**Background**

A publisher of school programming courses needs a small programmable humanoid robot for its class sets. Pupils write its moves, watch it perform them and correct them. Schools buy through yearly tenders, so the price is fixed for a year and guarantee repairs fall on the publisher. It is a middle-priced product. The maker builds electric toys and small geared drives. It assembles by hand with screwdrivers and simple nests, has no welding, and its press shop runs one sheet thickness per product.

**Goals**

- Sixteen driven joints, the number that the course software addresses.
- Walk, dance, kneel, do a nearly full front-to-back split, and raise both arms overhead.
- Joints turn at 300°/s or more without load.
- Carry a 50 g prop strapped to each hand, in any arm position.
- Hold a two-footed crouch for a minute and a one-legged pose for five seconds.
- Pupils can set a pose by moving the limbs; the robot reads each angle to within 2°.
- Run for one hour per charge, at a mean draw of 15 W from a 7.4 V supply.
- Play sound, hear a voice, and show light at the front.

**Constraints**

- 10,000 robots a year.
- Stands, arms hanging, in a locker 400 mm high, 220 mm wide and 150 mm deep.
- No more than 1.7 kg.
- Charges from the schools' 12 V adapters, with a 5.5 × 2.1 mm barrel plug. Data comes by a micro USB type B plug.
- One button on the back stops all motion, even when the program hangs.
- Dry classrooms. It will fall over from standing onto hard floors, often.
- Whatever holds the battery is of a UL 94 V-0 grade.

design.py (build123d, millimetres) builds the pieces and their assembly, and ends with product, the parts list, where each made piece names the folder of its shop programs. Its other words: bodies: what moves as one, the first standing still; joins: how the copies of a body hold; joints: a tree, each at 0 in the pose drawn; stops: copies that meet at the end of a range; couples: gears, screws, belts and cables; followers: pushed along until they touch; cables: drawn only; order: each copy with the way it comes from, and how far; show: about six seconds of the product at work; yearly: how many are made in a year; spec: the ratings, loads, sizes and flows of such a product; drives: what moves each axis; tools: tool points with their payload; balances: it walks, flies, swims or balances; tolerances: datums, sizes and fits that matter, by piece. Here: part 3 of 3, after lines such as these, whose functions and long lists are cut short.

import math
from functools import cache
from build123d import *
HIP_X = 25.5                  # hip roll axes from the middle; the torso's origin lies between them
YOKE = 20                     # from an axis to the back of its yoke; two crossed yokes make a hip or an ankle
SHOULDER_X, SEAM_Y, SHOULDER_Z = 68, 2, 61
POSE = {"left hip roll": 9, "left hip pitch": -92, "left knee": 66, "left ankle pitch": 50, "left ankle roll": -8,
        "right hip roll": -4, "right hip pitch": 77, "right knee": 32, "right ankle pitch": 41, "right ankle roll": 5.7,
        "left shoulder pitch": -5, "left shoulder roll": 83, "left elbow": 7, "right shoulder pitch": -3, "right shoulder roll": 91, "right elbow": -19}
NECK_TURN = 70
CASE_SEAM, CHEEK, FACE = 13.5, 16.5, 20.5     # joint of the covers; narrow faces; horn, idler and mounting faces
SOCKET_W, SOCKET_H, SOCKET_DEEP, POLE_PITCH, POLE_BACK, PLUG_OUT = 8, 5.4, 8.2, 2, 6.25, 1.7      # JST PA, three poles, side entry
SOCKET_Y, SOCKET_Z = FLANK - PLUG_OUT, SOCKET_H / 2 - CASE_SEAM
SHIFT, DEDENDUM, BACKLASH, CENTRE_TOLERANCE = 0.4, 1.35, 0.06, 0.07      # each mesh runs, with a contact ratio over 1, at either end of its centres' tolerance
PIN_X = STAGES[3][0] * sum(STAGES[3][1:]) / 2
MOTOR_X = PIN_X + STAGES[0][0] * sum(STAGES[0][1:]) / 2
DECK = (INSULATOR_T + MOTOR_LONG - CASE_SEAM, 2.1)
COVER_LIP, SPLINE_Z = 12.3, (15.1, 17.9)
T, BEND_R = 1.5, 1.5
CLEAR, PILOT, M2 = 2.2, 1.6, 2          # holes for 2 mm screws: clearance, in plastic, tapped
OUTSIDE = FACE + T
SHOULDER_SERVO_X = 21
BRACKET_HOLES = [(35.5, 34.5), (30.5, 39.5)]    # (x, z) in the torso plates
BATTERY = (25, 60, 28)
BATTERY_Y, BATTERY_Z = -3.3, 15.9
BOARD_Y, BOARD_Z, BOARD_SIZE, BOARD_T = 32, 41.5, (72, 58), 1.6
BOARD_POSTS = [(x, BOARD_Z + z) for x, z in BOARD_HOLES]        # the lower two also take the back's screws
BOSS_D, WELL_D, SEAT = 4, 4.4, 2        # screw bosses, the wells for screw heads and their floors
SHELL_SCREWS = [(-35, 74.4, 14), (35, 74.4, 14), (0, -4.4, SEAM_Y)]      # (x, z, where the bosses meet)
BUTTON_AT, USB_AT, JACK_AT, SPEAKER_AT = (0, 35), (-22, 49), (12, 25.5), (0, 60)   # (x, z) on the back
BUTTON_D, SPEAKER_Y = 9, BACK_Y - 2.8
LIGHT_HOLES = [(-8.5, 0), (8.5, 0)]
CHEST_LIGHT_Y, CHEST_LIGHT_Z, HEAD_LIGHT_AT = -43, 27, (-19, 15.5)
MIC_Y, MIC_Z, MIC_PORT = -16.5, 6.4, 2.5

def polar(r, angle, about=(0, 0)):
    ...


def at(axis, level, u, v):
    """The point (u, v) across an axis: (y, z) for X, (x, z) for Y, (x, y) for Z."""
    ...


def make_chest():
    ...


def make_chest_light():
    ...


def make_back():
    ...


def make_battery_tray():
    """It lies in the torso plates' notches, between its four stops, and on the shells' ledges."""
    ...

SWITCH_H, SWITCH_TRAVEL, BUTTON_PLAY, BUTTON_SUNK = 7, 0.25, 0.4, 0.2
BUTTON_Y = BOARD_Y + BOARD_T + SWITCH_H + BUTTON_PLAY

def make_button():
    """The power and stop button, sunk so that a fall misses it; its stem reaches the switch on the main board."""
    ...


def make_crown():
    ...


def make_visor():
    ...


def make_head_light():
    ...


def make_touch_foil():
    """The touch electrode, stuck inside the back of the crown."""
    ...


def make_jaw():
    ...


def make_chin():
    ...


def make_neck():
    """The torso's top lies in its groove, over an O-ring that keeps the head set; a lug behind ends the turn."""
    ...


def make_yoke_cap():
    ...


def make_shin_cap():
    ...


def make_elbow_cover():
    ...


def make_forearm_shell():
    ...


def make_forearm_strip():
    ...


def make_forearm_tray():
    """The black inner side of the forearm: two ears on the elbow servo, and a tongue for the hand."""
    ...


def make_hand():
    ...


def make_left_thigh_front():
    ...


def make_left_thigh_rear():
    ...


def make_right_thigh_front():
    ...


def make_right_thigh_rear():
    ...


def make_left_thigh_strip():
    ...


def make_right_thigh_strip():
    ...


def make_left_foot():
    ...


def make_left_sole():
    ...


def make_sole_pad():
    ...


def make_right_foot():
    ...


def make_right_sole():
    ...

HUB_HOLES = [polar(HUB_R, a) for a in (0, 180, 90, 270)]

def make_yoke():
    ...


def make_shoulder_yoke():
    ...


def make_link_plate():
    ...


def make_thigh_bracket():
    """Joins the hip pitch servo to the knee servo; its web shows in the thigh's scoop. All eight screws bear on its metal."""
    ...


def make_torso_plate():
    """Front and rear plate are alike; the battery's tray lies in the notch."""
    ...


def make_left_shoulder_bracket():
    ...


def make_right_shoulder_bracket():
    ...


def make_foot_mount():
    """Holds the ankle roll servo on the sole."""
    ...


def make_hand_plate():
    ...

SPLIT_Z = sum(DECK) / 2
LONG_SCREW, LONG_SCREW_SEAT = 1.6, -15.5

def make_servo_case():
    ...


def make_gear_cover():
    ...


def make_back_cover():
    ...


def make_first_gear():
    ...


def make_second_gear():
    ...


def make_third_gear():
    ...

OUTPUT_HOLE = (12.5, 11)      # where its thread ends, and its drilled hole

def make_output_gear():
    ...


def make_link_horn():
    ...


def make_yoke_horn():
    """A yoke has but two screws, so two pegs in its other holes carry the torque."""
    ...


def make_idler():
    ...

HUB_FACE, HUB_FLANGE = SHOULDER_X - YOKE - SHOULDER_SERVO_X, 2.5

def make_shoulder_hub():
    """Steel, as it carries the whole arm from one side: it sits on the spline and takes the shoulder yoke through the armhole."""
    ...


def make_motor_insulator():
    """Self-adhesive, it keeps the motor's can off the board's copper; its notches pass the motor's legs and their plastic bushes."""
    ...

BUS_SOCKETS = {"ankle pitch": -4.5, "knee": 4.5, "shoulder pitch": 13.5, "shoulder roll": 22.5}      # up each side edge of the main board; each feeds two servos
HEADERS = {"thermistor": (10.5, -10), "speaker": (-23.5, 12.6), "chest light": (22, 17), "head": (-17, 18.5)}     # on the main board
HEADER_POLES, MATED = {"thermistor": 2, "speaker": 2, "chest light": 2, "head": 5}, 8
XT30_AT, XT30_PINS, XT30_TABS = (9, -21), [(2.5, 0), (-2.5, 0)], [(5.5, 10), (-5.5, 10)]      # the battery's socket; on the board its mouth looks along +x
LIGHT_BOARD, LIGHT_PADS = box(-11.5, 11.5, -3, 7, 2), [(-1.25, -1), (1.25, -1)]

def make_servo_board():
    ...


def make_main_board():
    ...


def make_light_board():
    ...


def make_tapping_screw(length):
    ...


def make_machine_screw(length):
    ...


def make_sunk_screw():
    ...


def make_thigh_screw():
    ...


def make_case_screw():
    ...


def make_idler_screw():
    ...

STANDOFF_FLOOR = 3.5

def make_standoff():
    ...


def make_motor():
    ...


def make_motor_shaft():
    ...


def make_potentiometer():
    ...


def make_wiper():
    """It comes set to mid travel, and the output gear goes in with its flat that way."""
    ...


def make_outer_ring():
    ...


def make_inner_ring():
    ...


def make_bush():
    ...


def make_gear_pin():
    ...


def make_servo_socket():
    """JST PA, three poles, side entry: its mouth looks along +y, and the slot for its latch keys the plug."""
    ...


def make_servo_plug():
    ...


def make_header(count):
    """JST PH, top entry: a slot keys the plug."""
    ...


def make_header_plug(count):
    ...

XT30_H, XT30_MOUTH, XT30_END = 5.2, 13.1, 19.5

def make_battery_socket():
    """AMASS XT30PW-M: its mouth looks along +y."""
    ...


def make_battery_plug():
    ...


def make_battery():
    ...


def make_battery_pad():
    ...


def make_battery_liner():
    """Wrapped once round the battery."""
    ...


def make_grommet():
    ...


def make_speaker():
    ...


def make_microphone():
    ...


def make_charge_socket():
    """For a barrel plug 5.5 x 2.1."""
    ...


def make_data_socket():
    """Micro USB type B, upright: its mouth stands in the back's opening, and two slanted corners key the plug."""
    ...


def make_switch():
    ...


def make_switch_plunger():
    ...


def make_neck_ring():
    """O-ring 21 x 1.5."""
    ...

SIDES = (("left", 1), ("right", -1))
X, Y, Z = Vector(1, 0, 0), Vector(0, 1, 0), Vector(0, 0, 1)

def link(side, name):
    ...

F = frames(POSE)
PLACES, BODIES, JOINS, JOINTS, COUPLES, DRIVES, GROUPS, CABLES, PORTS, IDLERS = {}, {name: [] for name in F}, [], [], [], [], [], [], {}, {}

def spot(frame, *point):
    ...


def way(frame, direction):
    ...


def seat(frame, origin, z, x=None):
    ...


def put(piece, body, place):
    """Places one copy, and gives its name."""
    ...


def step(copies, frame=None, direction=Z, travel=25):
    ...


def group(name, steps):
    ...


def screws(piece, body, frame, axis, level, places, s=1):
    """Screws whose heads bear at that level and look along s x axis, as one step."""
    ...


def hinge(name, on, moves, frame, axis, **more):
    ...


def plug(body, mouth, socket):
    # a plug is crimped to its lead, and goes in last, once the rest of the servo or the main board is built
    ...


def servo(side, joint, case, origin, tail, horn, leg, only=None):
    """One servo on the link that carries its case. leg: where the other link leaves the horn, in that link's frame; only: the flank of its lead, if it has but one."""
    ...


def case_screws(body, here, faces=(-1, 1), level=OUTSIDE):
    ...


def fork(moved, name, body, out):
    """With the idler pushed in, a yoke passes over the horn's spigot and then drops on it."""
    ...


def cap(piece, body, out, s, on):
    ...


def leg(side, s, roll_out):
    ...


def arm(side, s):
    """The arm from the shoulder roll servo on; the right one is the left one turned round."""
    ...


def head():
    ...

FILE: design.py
def robot():
    t, yokes, arms, legs, shoes = F["torso"], [], {}, [], []
    plates = [put("Torso plate", "torso", seat(t, (0, y, 0), -Y, X)) for y in (-FACE, OUTSIDE)]
    front, rear = [step(plates[0])], [step(plates[1], t, Y)]
    for side, s in SIDES:
        shoulder = link(side, "shoulder")
        roll, roll_at, roll_out = servo(side, "hip roll", "torso", (s * HIP_X, 0, 0), Z, -Y, -Z, X * s)
        pitch, pitch_at, pitch_out = servo(side, "shoulder pitch", "torso", (s * SHOULDER_SERVO_X, SEAM_Y, SHOULDER_Z), -Z, X * s, Y + Z)
        held = group(f"{side} shoulder drive", [step(pitch), step(put(f"{side.capitalize()} shoulder bracket", "torso", t), t, X * s), *case_screws("torso", pitch_at, (1,))])
        flange = [(s * x, z) for x, z in BRACKET_HOLES]
        front += [step(roll, t, Y), *case_screws("torso", roll_at, (1,)), step(held, t, Y, 45), screws("Frame screw", "torso", t, "Y", -OUTSIDE, flange, -1)]
        rear += [*case_screws("torso", roll_at, (-1,)), screws("Frame screw", "torso", t, "Y", OUTSIDE, flange)]
        (limb, arm_out), (shod, lower_limb) = arm(side, s), leg(side, s, roll_out)
        yoke = put("Shoulder yoke", shoulder, arm_out)
        yokes += [step(yoke, pitch_out), screws("Frame screw", shoulder, pitch_out, "Z", HUB_FACE + T, HUB_HOLES)]
        arms[side] = limb, arm_out, yoke
        legs += fork(lower_limb, f"{side} hip roll", link(side, "hip"), roll_out)
        shoes += shod
    frame = group("frame", [*front, *rear, *yokes])
    for side, (limb, out, yoke) in arms.items():      # the bare frame is brought to each arm, which lies in a nest that holds its idler in
        shoulder = link(side, "shoulder")
        frame = group(f"frame with {side} arm", [step(limb), *fork(frame, f"{side} shoulder roll", shoulder, out), *[cap("Yoke cap", shoulder, out, k, yoke) for k in (-1, 1)]])
    board_at = seat(t, (0, BOARD_Y, BOARD_Z), Y, -X)
    board, switch = put("Main board", "torso", board_at), seat(t, at("Y", BOARD_Y + BOARD_T, *BUTTON_AT), Y, -X)
    switch = [put("Power switch", "torso", switch), put("Power switch plunger", "switch plunger", switch)]
    jack = put("Charge socket", "torso", seat(t, at("Y", BOARD_Y + BOARD_T, *JACK_AT), Y, -X))
    usb = put("Data socket", "torso", seat(t, at("Y", BOARD_Y + BOARD_T, *USB_AT), Y, -X))
    fitted, plugs = [step(board), step(switch, t, Y), step(jack, t, Y), step(usb, t, Y)], []
    for side, s in SIDES:
        for joint, v in BUS_SOCKETS.items():
            mouth = board_at * Pos(-s * BOARD_SIZE[0] / 2, v, BOARD_T) * Rot(0, 0, 90 * s)
            JOINS.append([socket := put("Servo socket", "torso", mouth), board, "solder"])
            fitted.append(step(socket, t, Y))
            plugs.append(plug("torso", mouth, socket))
            PORTS[f"{side} {joint} bus"] = [(X * s, "torso", mouth)]
    mating = [({2: "Two-pole", 5: "Head"}[HEADER_POLES[name]], Pos(*place, BOARD_T), Z) for name, place in HEADERS.items()]
    for kind, place, out in [*mating, ("Battery", Pos(*XT30_AT, BOARD_T) * Rot(0, 0, -90), X)]:
        socket, mate = (put(f"{kind} {part}", "torso", board_at * place) for part in ("socket", "plug"))
        JOINS.extend([[socket, board, "solder"], [mate, socket, "press"]])      # these plugs pull out by hand too
        fitted.append(step(socket, t, Y))
        plugs.append(step(mate, board_at, out, 9))
    chest, back, light, battery = (put(piece, "torso", t * Pos(0, *p)) for piece, p in (("Chest shell", (0, 0)), ("Back shell", (0, 0)), ("Chest light guide", (0, 0)), ("Battery", (BATTERY_Y, BATTERY_Z))))
    pads = [put("Battery pad", "torso", seat(t, (0, BATTERY_Y + k * BATTERY[1] / 2, BATTERY_Z + 2.5), Y * k, X)) for k in (-1, 1)]
    liner = put("Battery liner", "torso", t * Pos(0, BATTERY_Y, BATTERY_Z))
    lined = group("battery", [step(battery), step(liner, t, Y, 60), step(pads[0], t, -Y), step(pads[1], t, Y)])
    speaker = put("Speaker", "torso", seat(t, at("Y", SPEAKER_Y, *SPEAKER_AT), Y))
    JOINS.extend([[light, chest, "glue"], [speaker, back, "glue"], [switch[0], board, "solder"], [jack, board, "solder"], [usb, board, "solder"], *[[foam, battery, "glue"] for foam in (*pads, liner)]])
    lamp = seat(t, (0, CHEST_LIGHT_Y + BOARD_T, CHEST_LIGHT_Z), -Y, X) * Rot(0, 0, 180)
    chest = group("chest", [step(chest), step(light, t, -Y), step(put("Light board", "torso", lamp), t, Y), screws("Short screw", "torso", lamp, "Z", 0, LIGHT_HOLES, -1)])
    back = group("back", [step(back), step(speaker, t, -Y), step(put("Button", "button", seat(t, at("Y", BUTTON_Y, *BUTTON_AT), Y)), t, -Y)])
    order = [step(frame), step(group("battery tray", [step(put("Battery tray", "torso", t)), step(lined, t, Z, 35)]), t, -Z, 40), *legs,
             step([put("Standoff", "torso", seat(t, at("Y", OUTSIDE, *p), Y)) for p in BOARD_POSTS], t, Y), step(group("main board", fitted), t, Y), *plugs,
             screws("Panel screw", "torso", t, "Y", BOARD_Y + BOARD_T, BOARD_POSTS[2:]), {"put": [chest], "path": [way(t, move) for move in (Y * -4, Z * 1.5 - Y * 3, Y * -35)]}, step(head(), t, Y, 30), {"put": [back], "path": [way(t, Y * 47), way(t, Z * 100)]},
             screws("Back screw", "torso", t, "Y", BOARD_Y + BOARD_T + SEAT, BOARD_POSTS[:2]), *[screws("Shell screw", "torso", t, "Y", y + SEAT, [(x, z)]) for x, z, y in SHELL_SCREWS], *shoes]
    hinge("neck", "torso", "head", F["head"], Z, range=[-NECK_TURN, NECK_TURN], holds_by=["Neck ring-1", "Chest shell-1"])      # set by hand; the ring presses on both shells
    for body, travel, more in (("button", BUTTON_PLAY + SWITCH_TRAVEL, {"holds_by": "hand"}), ("switch plunger", SWITCH_TRAVEL, {})):
        JOINTS.append({"name": body, "type": "slide", "on": "torso", "moves": body, "at": spot(t, *at("Y", BUTTON_Y, *BUTTON_AT)), "axis": way(t, -Y), "range": [0, travel], **more})
    return order


ORDER = robot()


# ================================================================ leads
WIRE_D, CAP_WAY, LOOP_R = 1.1, OUTSIDE + 2.3, 15      # AWG 22 with a thin wall
FLANK_LOOPS = {"ankle pitch": [(42, 28, 28), (41, 17, 25.5), (40, 10, 22), (38.6, 4, 16), (38.4, 3, 3), (38.6, -14, 3), (40, -14, 19), (43.5, 3, 20), (45.5, 5, 7)],
               "knee": [(41.5, 26, 49), (38, 15.5, 49), (38, 15.5, 37), (38, 15.5, 27.5), (38.6, 5, 27.5), (40, -16, 26), (44, -16, 14), (45.5, -3, 7)]}


def cable(d, corners, finish="black rubber"):
    """A wire that runs inside its corners (body, point), and touches the middle of each stretch between them."""
    through = []
    for k, ((body, a), (following, b)) in enumerate(zip(corners, corners[1:])):
        part = 0 if k == 0 else 1 if k == len(corners) - 2 else 0.5
        through.append([following if part == 1 else body, spot(Location(), *(a + (b - a) * part)), way(Location(), (b - a).normalized())])
    CABLES.append({"d": d, "finish": finish, "through": through})


def on(body, *points, s=1):
    return [(body, Vector(spot(F[body], s * x, y, z))) for x, y, z in points]


def port(name, facing, straight=5.5):
    """The back of a plug and the corner before it, and the line of its poles."""
    _, body, mouth = max(PORTS[name], key=lambda p: p[0].dot(facing))
    return [(body, Vector(spot(mouth, 0, PLUG_OUT + y, SOCKET_H / 2))) for y in (0, straight)], Vector(way(mouth, X))


def lead(start, corners, end, flat=(), face=X):
    """A servo lead of three wires side by side. It bends the easy way, but at the corners in flat it lies against a face of its link."""
    corners = [*start[0], *corners, *end[0][::-1]]
    across = [start[1]]
    for (_, a), (body, b), (_, c) in zip(corners, corners[1:], corners[2:]):
        before, after = (b - a).normalized(), (c - b).normalized()
        normal = Vector(way(F[body], face)).cross(before + after) if (body, b) in flat else before.cross(after)
        across.append(normal.normalized() if normal.length > 0.2 else across[-1])
    across.append(end[1])
    for k in range(1, len(across)):
        across[k] = across[k] * math.copysign(1, across[k].dot(across[k - 1]))
    across[0], across[-1] = across[1], across[-2]
    for k in (-1, 0, 1):
        cable(WIRE_D, [(body, point + side * k * (WIRE_D + 0.1)) for (body, point), side in zip(corners, across)])


def round_axis(x, z, r, start, end):
    """Corners round a pitch axis at height z, between two angles that count from straight down toward the back."""
    count = max(round(abs(end - start) / 42), 1)
    return [(x, *polar(r, start + (end - start) * k / count - 90, (0, z))) for k in range(1, count)]


def limb_leads(side, s):
    """Each lead that crosses a joint has a loop, with the slack for that joint's whole range."""
    def route(name, *points):
        return on(link(side, name), *points, s=s)

    def socket(joint, facing=X * s, straight=5.5):
        return port(f"{side} {joint}", facing, straight)

    x, hip, knee, ankle = -SOCKET_Z, -POSE[f"{side} hip pitch"], POSE[f"{side} knee"], POSE[f"{side} ankle pitch"]
    lead(socket("shoulder pitch bus", straight=4.6), route("torso", (41.5, 26.5, 55), (-SOCKET_Z, 26.5, 58)), socket("shoulder pitch", Y, 4))
    down = route("torso", (11, -14, 48), (37, -12, 48), (37, -12, 30), (36.8, -9, 15), (36.8, x, 11))
    lead(socket("shoulder pitch", -Y), down, socket("hip roll", straight=5), down[3:4])
    loop = route("torso", (41.5, 24, 63), (33, 16, 56), (25, 16, 35), (16, 16, 35), (18, 16, 66), (39, 16, 67.5), (44, 8, 75.5))
    lead(socket("shoulder roll bus", straight=4.6), loop + route("shoulder", (-14, 0, 15.5)), socket("shoulder roll"))
    loop = route("upper arm", (-12, 11.1, -15), (-12, -8, -16), (-12, -8, -27), (-12.5, 11.1, -28))
    lead(socket("shoulder roll", X * -s), loop, socket("elbow"), loop[1:3])
    for k, joint, way_x in ((1, "ankle pitch", CAP_WAY + 0.15), (-1, "knee", CAP_WAY - 1)):
        flat = route("hip", (22.5, 1.9 * k, -8), *[(CAP_WAY, 1.9 * k, z) for z in (-19, -30, -2 * YOKE - 5)], (way_x, 1.9 * k, -2 * YOKE - LOOP_R - 0.5))
        flat += route("thigh", *round_axis(way_x, 0, LOOP_R + 0.5, hip, -10), (way_x, -6, -20), (way_x, -6.8, -32))
        if k > 0:
            loop = route("shin", (x, 12.5, -24), (-6, 12, -25), (-6, 12, -35), (x, 13, -36))
            rest = route("thigh", (way_x, -5, -45), (17, 3.5, -45), (2, 7, -46)) + route("shin", *round_axis(2, 0, LOOP_R + 2, 150 - knee, 10), (6, 12.5, -16)) + loop
        else:
            rest = route("thigh", (way_x, -7.5, -42), (CAP_WAY - 0.4, -13, -52), (CAP_WAY - 0.4, -13, -61), (CAP_WAY - 2, -10.5, -68.5))
        lead(socket(f"{joint} bus", straight=4.6), route("torso", *FLANK_LOOPS[joint]) + flat + rest, socket(joint, Y * k), flat)
    flat = route("thigh", (CAP_WAY - 1, -2.3, -38), (CAP_WAY - 1, -2.1, -30), (CAP_WAY - 1, 1, -19))
    lead(socket("knee", Y, 4.6), route("thigh", (18, 4, -43.5), (CAP_WAY - 1, -2.3, -43.5)) + flat + route("thigh", (21.5, 7, -14), (16, 11.5, -10.5)), socket("hip pitch", Y, 4.6), flat)
    under = [*round_axis(x - 2, 0, LOOP_R + 0.5, -90 - ankle, -20), (6, -5, -15.5), (0, 5, -14.5), (-7, 14, -12.5), (-14, 14, -19)]
    lead(socket("ankle pitch", -Y), route("ankle", *under) + route("foot", (-14, 12, 9), (-13.6, x, -4), (-14, x - 1, -14.5), (-12, 0, -15), (-2, 0, -15.5)), socket("ankle roll"))


def header(name, pole):
    """Where a wire leaves a top-entry plug on the main board, and the corner over it."""
    u, v = HEADERS[name]
    return [(-u - pole, BOARD_Y + BOARD_T + y, BOARD_Z + v) for y in (MATED, MATED + 5.5)]


def torso_leads():
    for k, finish, other in ((-1, "red rubber", "black rubber"), (1, "black rubber", "red rubber")):
        (u, v), rear, y = XT30_AT, BATTERY_Y + BATTERY[1] / 2, BOARD_Y + BOARD_T + XT30_H / 2
        z, low = BOARD_Z + v + k * XT30_PINS[0][0], 4.5
        cable(2.3, on("torso", (-u - XT30_END, y, z), (-u - XT30_END - 8.5 - k, y, z), (-35 - k, y - 3 - 1.3 * k, 5 - k), (2.5 * k, y + 2 + 1.3 * k, low), (2.5 * k, rear, low)), other)
        cable(0.8, on("torso", *header("thermistor", k), (-4 - k, 43, 17), (0.5 * k, 36, 9), (0.5 * k, 33, 6.5), (0.5 * k, rear, 6.5)), finish)
        service = [(38 + k / 2, 43, 51 + k / 2), (39 + k / 2, 42, 22 - k / 2), (32 - k / 2, 42, 22 - k / 2), (33 - k / 2, 42, 45 + k / 2)]      # with this loop the back shell can be laid beside the robot
        cable(0.8, on("torso", *header("speaker", k), *service, (11, 41, 47 + k / 2), (9, 41, SPEAKER_AT[1] + 2 * k), (9, SPEAKER_Y - 3.2, SPEAKER_AT[1] + 2 * k)), finish)
        over = [(-14 - k, 42, 74.5), (-8 - k, 20, 75), (-7 - k, -19, 75), (-3 - k, -27, 72), (-1.25 * k, -30, 45), (-1.25 * k, -38, CHEST_LIGHT_Z + 8), (-1.25 * k, -38, CHEST_LIGHT_Z + 1)]
        cable(0.8, on("torso", *header("chest light", k), *over, (-1.25 * k, CHEST_LIGHT_Y + BOARD_T, CHEST_LIGHT_Z + 1)), finish)
    lamp_y, lamp_z = HEAD_LIGHT_AT[0] + 1, HEAD_LIGHT_AT[1] + BOARD_T
    ends = [*[[(x, -6, 24), (x, lamp_y, lamp_z + 6), (x, lamp_y, lamp_z)] for x, _ in LIGHT_PADS[::-1]],
            *[[(x, -4, 13), (x, MIC_Y, MIC_Z + 5.7), (x, MIC_Y, MIC_Z + 2.7)] for x in (1.1, -1.1)], [(0, 3, 20), (0, 20, 36), (0, 32.3, 39)]]
    for k, (end, (x, y)) in enumerate(zip(ends, [(1.5, 0.3), (0.75, -1.2), (0, 1.3), (-0.75, -1.2), (-1.5, 0.3)])):
        cable(0.8, on("torso", *header("head", 2 * k - 4), (13 - k, 42, 75), (2 - k, 20, 75), (x, SEAM_Y + y, 74.5)) + on("head", (x, y, -3), (x, y, 6), *end))


for limb in SIDES:
    limb_leads(*limb)
torso_leads()


def copies(piece, shape):
    return [Compound.cast(shape.wrapped.Moved(place.wrapped)) for place in PLACES[piece]]


if __name__ == "__main__":
    assembly = Compound(children=[
        *copies("Chest shell", make_chest()),  # Chest shell
        *copies("Back shell", make_back()),  # Back shell
        *copies("Chest light guide", make_chest_light()),  # Chest light guide
        *copies("Button", make_button()),  # Button

        *copies("Battery tray", make_battery_tray()),  # Battery tray
        *copies("Crown shell", make_crown()),  # Crown shell
        *copies("Jaw shell", make_jaw()),  # Jaw shell
        *copies("Visor", make_visor()),  # Visor
        *copies("Chin insert", make_chin()),  # Chin insert
        *copies("Head light guide", make_head_light()),  # Head light guide
        *copies("Neck", make_neck()),  # Neck
        *copies("Yoke cap", make_yoke_cap()),  # Yoke cap
        *copies("Shin cap", make_shin_cap()),  # Shin cap
        *copies("Elbow cover", make_elbow_cover()),  # Elbow cover
        *copies("Forearm shell", make_forearm_shell()),  # Forearm shell
        *copies("Forearm strip", make_forearm_strip()),  # Forearm strip
        *copies("Forearm tray", make_forearm_tray()),  # Forearm tray
        *copies("Hand", make_hand()),  # Hand
        *copies("Left thigh front", make_left_thigh_front()),  # Left thigh front
        *copies("Left thigh rear", make_left_thigh_rear()),  # Left thigh rear
        *copies("Left thigh strip", make_left_thigh_strip()),  # Left thigh strip
        *copies("Left foot", make_left_foot()),  # Left foot
        *copies("Left sole", make_left_sole()),  # Left sole
        *copies("Right thigh front", make_right_thigh_front()),  # Right thigh front
        *copies("Right thigh rear", make_right_thigh_rear()),  # Right thigh rear
        *copies("Right thigh strip", make_right_thigh_strip()),  # Right thigh strip
        *copies("Right foot", make_right_foot()),  # Right foot
        *copies("Right sole", make_right_sole()),  # Right sole
        *copies("Sole pad", make_sole_pad()),  # Sole pad
        *copies("Yoke", make_yoke()),  # Yoke
        *copies("Shoulder yoke", make_shoulder_yoke()),  # Shoulder yoke
        *copies("Link plate", make_link_plate()),  # Link plate
        *copies("Thigh bracket", make_thigh_bracket()),  # Thigh bracket
        *copies("Torso plate", make_torso_plate()),  # Torso plate
        *copies("Left shoulder bracket", make_left_shoulder_bracket()),  # Left shoulder bracket
        *copies("Right shoulder bracket", make_right_shoulder_bracket()),  # Right shoulder bracket
        *copies("Foot mount", make_foot_mount()),  # Foot mount
        *copies("Hand plate", make_hand_plate()),  # Hand plate
        *copies("Servo case", make_servo_case()),  # Servo case
        *copies("Gear cover", make_gear_cover()),  # Gear cover
        *copies("Back cover", make_back_cover()),  # Back cover
        *copies("Link horn", make_link_horn()),  # Link horn
        *copies("Yoke horn", make_yoke_horn()),  # Yoke horn
        *copies("Shoulder hub", make_shoulder_hub()),  # Shoulder hub
        *copies("Motor insulator", make_motor_insulator()),  # Motor insulator
        *copies("Idler", make_idler()),  # Idler
        *copies("First gear", make_first_gear()),  # First gear
        *copies("Second gear", make_second_gear()),  # Second gear
        *copies("Third gear", make_third_gear()),  # Third gear
        *copies("Output gear", make_output_gear()),  # Output gear
        *copies("Servo board", make_servo_board()),  # Servo board
        *copies("Main board", make_main_board()),  # Main board
        *copies("Light board", make_light_board()),  # Light board
        *copies("Idler hub screw", make_tapping_screw(5)),  # Idler hub screw
        *copies("Short screw", make_tapping_screw(6)),  # Short screw
        *copies("Shell screw", make_tapping_screw(8)),  # Shell screw
        *copies("Mount screw", make_tapping_screw(14)),  # Mount screw
        *copies("Sunk screw", make_sunk_screw()),  # Sunk screw
        *copies("Thigh screw", make_thigh_screw()),  # Thigh screw
        *copies("Case screw", make_case_screw()),  # Case screw
        *copies("Idler screw", make_idler_screw()),  # Idler screw
        *copies("Frame screw", make_machine_screw(4)),  # Frame screw
        *copies("Panel screw", make_machine_screw(5)),  # Panel screw
        *copies("Back screw", make_machine_screw(8)),  # Back screw
        *copies("Horn screw", make_machine_screw(5)),  # Horn screw
        *copies("Standoff", make_standoff()),  # Standoff
        *copies("Servo motor", make_motor()),  # Servo motor
        *copies("Motor shaft", make_motor_shaft()),  # Motor shaft
        *copies("Potentiometer", make_potentiometer()),  # Potentiometer
        *copies("Potentiometer wiper", make_wiper()),  # Potentiometer wiper
        *copies("Bearing outer ring", make_outer_ring()),  # Bearing outer ring
        *copies("Bearing inner ring", make_inner_ring()),  # Bearing inner ring
        *copies("Journal bush", make_bush()),  # Journal bush
        *copies("Gear pin", make_gear_pin()),  # Gear pin
        *copies("Servo socket", make_servo_socket()),  # Servo socket
        *copies("Servo plug", make_servo_plug()),  # Servo plug
        *copies("Two-pole socket", make_header(2)),  # Two-pole socket
        *copies("Two-pole plug", make_header_plug(2)),  # Two-pole plug
        *copies("Head socket", make_header(5)),  # Head socket
        *copies("Head plug", make_header_plug(5)),  # Head plug
        *copies("Battery socket", make_battery_socket()),  # Battery socket
        *copies("Battery plug", make_battery_plug()),  # Battery plug
        *copies("Touch foil", make_touch_foil()),  # Touch foil
        *copies("Battery", make_battery()),  # Battery
        *copies("Battery pad", make_battery_pad()),  # Battery pad
        *copies("Battery liner", make_battery_liner()),  # Battery liner
        *copies("Neck grommet", make_grommet()),  # Neck grommet
        *copies("Speaker", make_speaker()),  # Speaker
        *copies("Microphone", make_microphone()),  # Microphone
        *copies("Charge socket", make_charge_socket()),  # Charge socket
        *copies("Data socket", make_data_socket()),  # Data socket
        *copies("Power switch", make_switch()),  # Power switch
        *copies("Power switch plunger", make_switch_plunger()),  # Power switch plunger
        *copies("Neck ring", make_neck_ring()),  # Neck ring
    ])


def thread(male, d, pitch, start, end):
    return {"male": male, "d": d, "pitch": pitch, "from": [0, 0, start], "to": [0, 0, end]}


def fastener(name, d, pitch, length, plain=0):
    return {"bought": name, "material": "steel", "finish": "zinc steel", "threads": [thread(True, d, pitch, -plain, -length)]}


WHITE, BLACK, BLUE = "#f1f0ee plastic", "black plastic", "#1673d6 plastic"
# The M2 screws have a nylon locking patch, and the gears are greased
PIECES = {
    "Chest shell": {"folder": "chest", "material": "PC-ABS V0", "finish": WHITE},
    "Back shell": {"folder": "back", "material": "PC-ABS V0", "finish": WHITE},
    "Chest light guide": {"folder": "chest_light", "material": "PC", "finish": BLUE},
    "Button": {"folder": "button", "material": "PC", "finish": WHITE},
    "Battery tray": {"folder": "battery_tray", "material": "PC-ABS V0", "finish": BLACK},
    "Crown shell": {"folder": "crown", "material": "PC-ABS", "finish": WHITE},
    "Jaw shell": {"folder": "jaw", "material": "PC-ABS", "finish": WHITE},
    "Visor": {"folder": "visor", "material": "PC", "finish": BLACK},
    "Chin insert": {"folder": "chin", "material": "PC", "finish": BLACK},
    "Head light guide": {"folder": "head_light", "material": "PC", "finish": BLUE},
    "Neck": {"folder": "neck", "material": "PC-ABS", "finish": WHITE},
    "Yoke cap": {"folder": "yoke_cap", "material": "PC-ABS", "finish": WHITE},
    "Shin cap": {"folder": "shin_cap", "material": "PC-ABS", "finish": WHITE},
    "Elbow cover": {"folder": "elbow_cover", "material": "PC-ABS", "finish": WHITE},
    "Forearm shell": {"folder": "forearm_shell", "material": "PC-ABS", "finish": WHITE},
    "Forearm strip": {"folder": "forearm_strip", "material": "PC", "finish": BLUE},
    "Forearm tray": {"folder": "forearm_tray", "material": "PC-ABS", "finish": BLACK},
    "Hand": {"folder": "hand", "material": "PC-ABS", "finish": WHITE},
    "Left thigh front": {"folder": "left_thigh_front", "material": "PC-ABS", "finish": WHITE},
    "Left thigh rear": {"folder": "left_thigh_rear", "material": "PC-ABS", "finish": WHITE},
    "Left thigh strip": {"folder": "left_thigh_strip", "material": "PC", "finish": BLUE},
    "Left foot": {"folder": "left_foot", "material": "PC-ABS", "finish": WHITE},
    "Left sole": {"folder": "left_sole", "material": "PC-ABS", "finish": WHITE},
    "Right thigh front": {"folder": "right_thigh_front", "material": "PC-ABS", "finish": WHITE},
    "Right thigh rear": {"folder": "right_thigh_rear", "material": "PC-ABS", "finish": WHITE},
    "Right thigh strip": {"folder": "right_thigh_strip", "material": "PC", "finish": BLUE},
    "Right foot": {"folder": "right_foot", "material": "PC-ABS", "finish": WHITE},
    "Right sole": {"folder": "right_sole", "material": "PC-ABS", "finish": WHITE},
    "Sole pad": {"folder": "sole_pad", "material": "TPE", "finish": "black rubber"},
    "Yoke": {"folder": "yoke", "material": "aluminium 5052-H32", "finish": "aluminium"},
    "Shoulder yoke": {"folder": "shoulder_yoke", "material": "aluminium 5052-H32", "finish": "aluminium"},
    "Link plate": {"folder": "link_plate", "material": "aluminium 5052-H32", "finish": "aluminium"},
    "Thigh bracket": {"folder": "thigh_bracket", "material": "aluminium 5052-H32", "finish": "aluminium"},
    "Torso plate": {"folder": "torso_plate", "material": "aluminium 5052-H32", "finish": "aluminium"},
    "Left shoulder bracket": {"folder": "left_shoulder_bracket", "material": "aluminium 5052-H32", "finish": "aluminium"},
    "Right shoulder bracket": {"folder": "right_shoulder_bracket", "material": "aluminium 5052-H32", "finish": "aluminium"},
    "Foot mount": {"folder": "foot_mount", "material": "aluminium 5052-H32", "finish": "aluminium"},
    "Hand plate": {"folder": "hand_plate", "material": "aluminium 5052-H32", "finish": "aluminium"},
    "Servo case": {"folder": "servo_case", "material": "PA6-GF30 V0", "finish": BLACK},
    "Gear cover": {"folder": "gear_cover", "material": "PA6-GF30", "finish": BLACK},
    "Back cover": {"folder": "back_cover", "material": "PA6-GF30 V0", "finish": BLACK},
    "Link horn": {"folder": "link_horn", "material": "PA6-GF30", "finish": BLACK},
    "Yoke horn": {"folder": "yoke_horn", "material": "PA6-GF30", "finish": BLACK},
    "Shoulder hub": {"folder": "shoulder_hub", "material": "alloy steel 42CrMo4", "finish": "blackened steel"},
    "Motor insulator": {"folder": "motor_insulator", "material": "PET", "finish": "white plastic"},
    "Idler": {"folder": "idler", "material": "acetal (POM)", "finish": BLACK},
    "First gear": {"folder": "first_gear", "material": "alloy steel 42CrMo4", "finish": "steel"},
    "Second gear": {"folder": "second_gear", "material": "alloy steel 42CrMo4", "finish": "steel"},
    "Third gear": {"folder": "third_gear", "material": "alloy steel 42CrMo4", "finish": "steel"},
    "Output gear": {"folder": "output_gear", "material": "alloy steel 42CrMo4", "finish": "steel", "threads": [thread(False, M2, 0.4, SPLINE_Z[1] - 0.1, OUTPUT_HOLE[0])]},
    "Servo board": {"folder": "servo_board", "material": "FR4", "finish": "green plastic"},
    "Main board": {"folder": "main_board", "material": "FR4", "finish": BLACK},
    "Light board": {"folder": "light_board", "material": "FR4", "finish": "green plastic"},
    "Idler hub screw": fastener("thread-forming pan screw for plastics 2 x 5", 2, -0.9, 5),
    "Short screw": fastener("thread-forming pan screw for plastics 2 x 6", 2, -0.9, 6),
    "Shell screw": fastener("thread-forming pan screw for plastics 2 x 8", 2, -0.9, 8),
    "Mount screw": fastener("thread-forming pan screw for plastics 2 x 14", 2, -0.9, 14),
    "Sunk screw": fastener("thread-forming countersunk screw for plastics 2 x 14", 2, -0.9, 14, 0.9),
    "Thigh screw": fastener("thread-forming wafer head screw for plastics 2 x 14", 2, -0.9, 14),
    "Case screw": fastener("thread-forming pan screw for plastics 1.6 x 32", LONG_SCREW, -0.6, 32, 25),
    "Idler screw": {**fastener("thread-forming washer head screw for plastics 2 x 4", 2, -0.9, 4), "finish": "blackened steel"},
    "Frame screw": {"bought": "ISO7045 M2x4"},
    "Panel screw": {"bought": "ISO7045 M2x5"},
    "Back screw": {"bought": "ISO7045 M2x8"},
    "Horn screw": {"bought": "ISO7045 M2x5", "finish": "blackened steel"},
    "Standoff": {"bought": "male-female hexagon standoff M2 x 10 + 3, 4 across flats, brass", "material": "brass", "finish": "brass", "grams": 1.1, "threads": [thread(True, M2, 0.4, 0, -3), thread(False, M2, 0.4, BOARD_Y - OUTSIDE, STANDOFF_FLOOR)]},
    "Servo motor": {"bought": "brushed DC motor 15 x 14, 7.4 V, 14500 rpm, 7 mN m and 1.5 A stalled, with suppressor and pinion", "material": "steel", "finish": "zinc steel", "grams": 12},
    "Motor shaft": {"bought": "brushed DC motor 15 x 14, 7.4 V, 14500 rpm, 7 mN m and 1.5 A stalled, with suppressor and pinion", "material": "brass", "finish": "brass", "grams": 0.2},
    "Potentiometer": {"bought": "potentiometer 10 mm, 5k, 330 degrees, position sensor", "material": "PBT", "finish": "black plastic", "grams": 1.2},
    "Potentiometer wiper": {"bought": "potentiometer 10 mm, 5k, 330 degrees, position sensor", "material": "PBT", "finish": "white plastic", "grams": 0.1},
    "Bearing outer ring": {"bought": "ball bearing MR106, 6 x 10 x 2.5", "material": "bearing steel 100Cr6", "finish": "steel", "grams": 0.35},
    "Bearing inner ring": {"bought": "ball bearing MR106, 6 x 10 x 2.5", "material": "bearing steel 100Cr6", "finish": "steel", "grams": 0.25},
    "Journal bush": {"bought": "sintered bronze bush 2.5 x 5 x 3", "material": "sintered bronze", "finish": "bronze", "grams": 0.3},
    "Gear pin": {"bought": "hardened dowel pin 1.5 x 14", "material": "bearing steel 100Cr6", "finish": "steel", "grams": 0.2},
    "Servo socket": {"bought": "socket JST PA, 3 poles, side entry, 3 A", "material": "PA6", "finish": "white plastic", "grams": 0.3},
    "Servo plug": {"bought": "plug JST PA, 3 poles, keyed, 3 A", "material": "PA6", "finish": "white plastic", "grams": 0.2},
    "Two-pole socket": {"bought": "socket JST PH, 2 poles, top entry, keyed, 2 A", "material": "PA6", "finish": "white plastic", "grams": 0.1},
    "Two-pole plug": {"bought": "plug JST PH, 2 poles, top entry, keyed, 2 A", "material": "PA6", "finish": "white plastic", "grams": 0.1},
    "Head socket": {"bought": "socket JST PH, 5 poles, top entry, keyed, 2 A", "material": "PA6", "finish": "white plastic", "grams": 0.2},
    "Head plug": {"bought": "plug JST PH, 5 poles, top entry, keyed, 2 A", "material": "PA6", "finish": "white plastic", "grams": 0.2},
    "Battery socket": {"bought": "socket XT30, 2 poles, side entry, keyed, 15 A lasting, 30 A peak", "material": "PA6", "finish": "yellow plastic", "grams": 1.2},
    "Battery plug": {"bought": "plug XT30, 2 poles, keyed, 15 A lasting, 30 A peak", "material": "PA6", "finish": "yellow plastic", "grams": 1},
    "Touch foil": {"bought": "self-adhesive copper foil 18 x 8, touch electrode", "material": "copper", "finish": "copper", "grams": 0.2},
    "Battery": {"bought": "lithium polymer battery pack 2S, shrink-wrapped, 7.4 V, 2.2 Ah, 30 A, with protection and balancing board and thermistor", "material": "lithium cells", "finish": "blue plastic", "grams": 100},
    "Battery pad": {"bought": "self-adhesive silicone foam pad 22 x 20 x 2, UL 94 V-0", "material": "foam", "finish": "black rubber", "grams": 0.3},
    "Battery liner": {"bought": "self-adhesive silicone foam tape 52 x 1.5, 107 long, UL 94 V-0", "material": "foam", "finish": "black rubber", "grams": 2.9},
    "Neck grommet": {"bought": "rubber grommet, bore 4, for a hole of 7 in a wall of 4", "material": "rubber", "finish": "black rubber", "grams": 0.2},
    "Speaker": {"bought": "loudspeaker 28 x 5, 8 ohm, 1.5 W", "material": "steel", "finish": "zinc steel", "grams": 6},
    "Microphone": {"bought": "noise-cancelling electret microphone 6 x 2.7", "material": "aluminium", "finish": "aluminium", "grams": 0.2},
    "Charge socket": {"bought": "DC barrel socket 5.5 x 2.1, upright, for boards, 24 V 3 A", "material": "PBT", "finish": "black plastic", "grams": 2},
    "Data socket": {"bought": "socket micro USB type B, upright, for boards, 6.5 high", "material": "steel", "finish": "zinc steel", "grams": 0.5},
    "Power switch": {"bought": "momentary push switch for boards, 6 x 6, 7 high, 100 mA", "material": "PA6", "finish": "black plastic", "grams": 0.3},
    "Power switch plunger": {"bought": "momentary push switch for boards, 6 x 6, 7 high, 100 mA", "material": "PA6", "finish": "black plastic", "grams": 0.1},
    "Neck ring": {"bought": "ORING 21x1.5"},
}

def figure(name, **angles):
    """Angles of one limb's joints, from the straight limb."""
    return {f"{name} {joint.replace('_', ' ')}": angle for joint, angle in angles.items()}


DANCE = [
    figure("left", shoulder_roll=135, elbow=30, hip_pitch=-85, knee=25, ankle_pitch=-10) | figure("right", shoulder_roll=40, elbow=-40, hip_roll=8, knee=40, ankle_pitch=20),
    figure("left", shoulder_roll=40, elbow=-40, hip_roll=30, knee=30, ankle_pitch=25, ankle_roll=15) | figure("right", shoulder_roll=135, elbow=30, hip_roll=15, hip_pitch=84, ankle_roll=-15),
    figure("left", shoulder_pitch=-80, shoulder_roll=20, elbow=-20, knee=40) | figure("right", shoulder_pitch=50, shoulder_roll=35, hip_pitch=82, ankle_pitch=30),
    figure("left", shoulder_pitch=50, shoulder_roll=35, knee=10, ankle_pitch=-20) | figure("right", shoulder_pitch=-80, shoulder_roll=20, elbow=-20),
    figure("left", shoulder_roll=100, elbow=60, knee=50) | figure("right", shoulder_roll=100, elbow=60),
    {}]

product = {
    "name": "1S programmable humanoid robot",
    "yearly": 10000,
    "pieces": PIECES,
    "bodies": BODIES,
    "joins": JOINS,
    "joints": JOINTS,
    "stops": [{"joint": "neck", "at": s * NECK_TURN, "between": ["Neck-1", "Chest shell-1"]} for s in (-1, 1)]
    + [{"joint": "button", "at": 0, "between": ["Button-1", "Back shell-1"]}, {"joint": "switch plunger", "at": SWITCH_TRAVEL, "between": ["Power switch plunger-1", "Power switch-1"]}],
    "followers": [{"joint": "switch plunger", "between": ["Power switch plunger-1", "Button-1"], "toward": -1}],      # the switch's own spring pushes it out
    "couples": COUPLES,
    "drives": DRIVES,
    "tools": [{"on": f"Hand-{k + 1}", "at": spot(F[f"{side} forearm"], s * 8, 0, -92), "payload_kg": 0.05} for k, (side, s) in enumerate(SIDES)],
    "balances": True,
    # Rails. VBAT: 2S pack, 7.4 V, 30 A, by two AWG 18 leads to the XT30 socket J1 and the 15 A fuse F1.
    #   A 12 V adapter on the barrel socket J8 feeds the charger U9: 1.8 A up to 8.4 V, with cut-off, timer and the pack's thermistor (two wires to J2).
    #   VSERVO: VBAT through Q1, 1.5 A on average, 8 A lasting at most (all servos at their rated torque), 14.4 A for six seconds and 24 A for a second (all stalled).
    #   A press on the rear button (SW1, on the board) clears the latch U10 and so opens Q1, whatever the controller does.
    #   VSYS: VBAT through Q2, 0.4 A; from it 3.3 V, 0.5 A (buck: controller, radio, inertial sensor, card) and 5 V, 0.3 A (sound, lights).
    # Servos. Each motor hangs on the bridge chip of its own servo board, which limits it to 1.5 A, and each potentiometer on that board's controller.
    #   That controller reads the motor's current and heat, and folds back to 0.5 A after a second above 0.9 A or six above 0.5 A, and to nothing at 70 C.
    #   Three-wire leads (ground, VSERVO, bus; pin to pin, AWG 22, JST PA, 3 A) feed two servos each, 3 A at peak, behind the 3 A polyfuses F11 to F18.
    #   They run from J11 to J18, on each side to: ankle pitch, on to ankle roll; knee, on to hip pitch;
    #   shoulder pitch, on to hip roll; shoulder roll, on to elbow. There are no brakes.
    #   When VSERVO is cut, two transistors on each servo board short its motor; a capacitor charged from VSERVO holds them on.
    # Others. Data: micro USB socket J9, to the controller. Speaker: amplifier U4, two wires from J3. Chest light: Q4, two wires from J4.
    #   Head light (Q5), microphone (U5) and touch foil: five wires from J5 through the neck.
    "cables": CABLES,
    "order": [*GROUPS, *ORDER],
    "show": [{"move": {joint: angle - POSE[joint] for joint, angle in {**POSE, **angles}.items()}, "seconds": 1} for angles in DANCE],
    # every mesh has one gear on the pin, so the pin's seats are the datums of the gears' centres
    "tolerances": {"Servo case": {"datums": [[5, 5, DECK[1]], [PIN_X, 0, SPLIT_Z]], "features": [{"at": [x, 0, z], "position": 2 * CENTRE_TOLERANCE} for x, z in ((0, 0), (MOTOR_X, SPLIT_Z))]},
                   "Gear cover": {"datums": [[6, 6, COVER_LIP], [PIN_X, 0, CASE_SEAM]], "features": [{"at": [0, 0, CASE_SEAM], "position": 2 * CENTRE_TOLERANCE}]}},
    "spec": {"grams": 1540, "volts": 7.4, "watts": 15, "run_hours": 1},
}
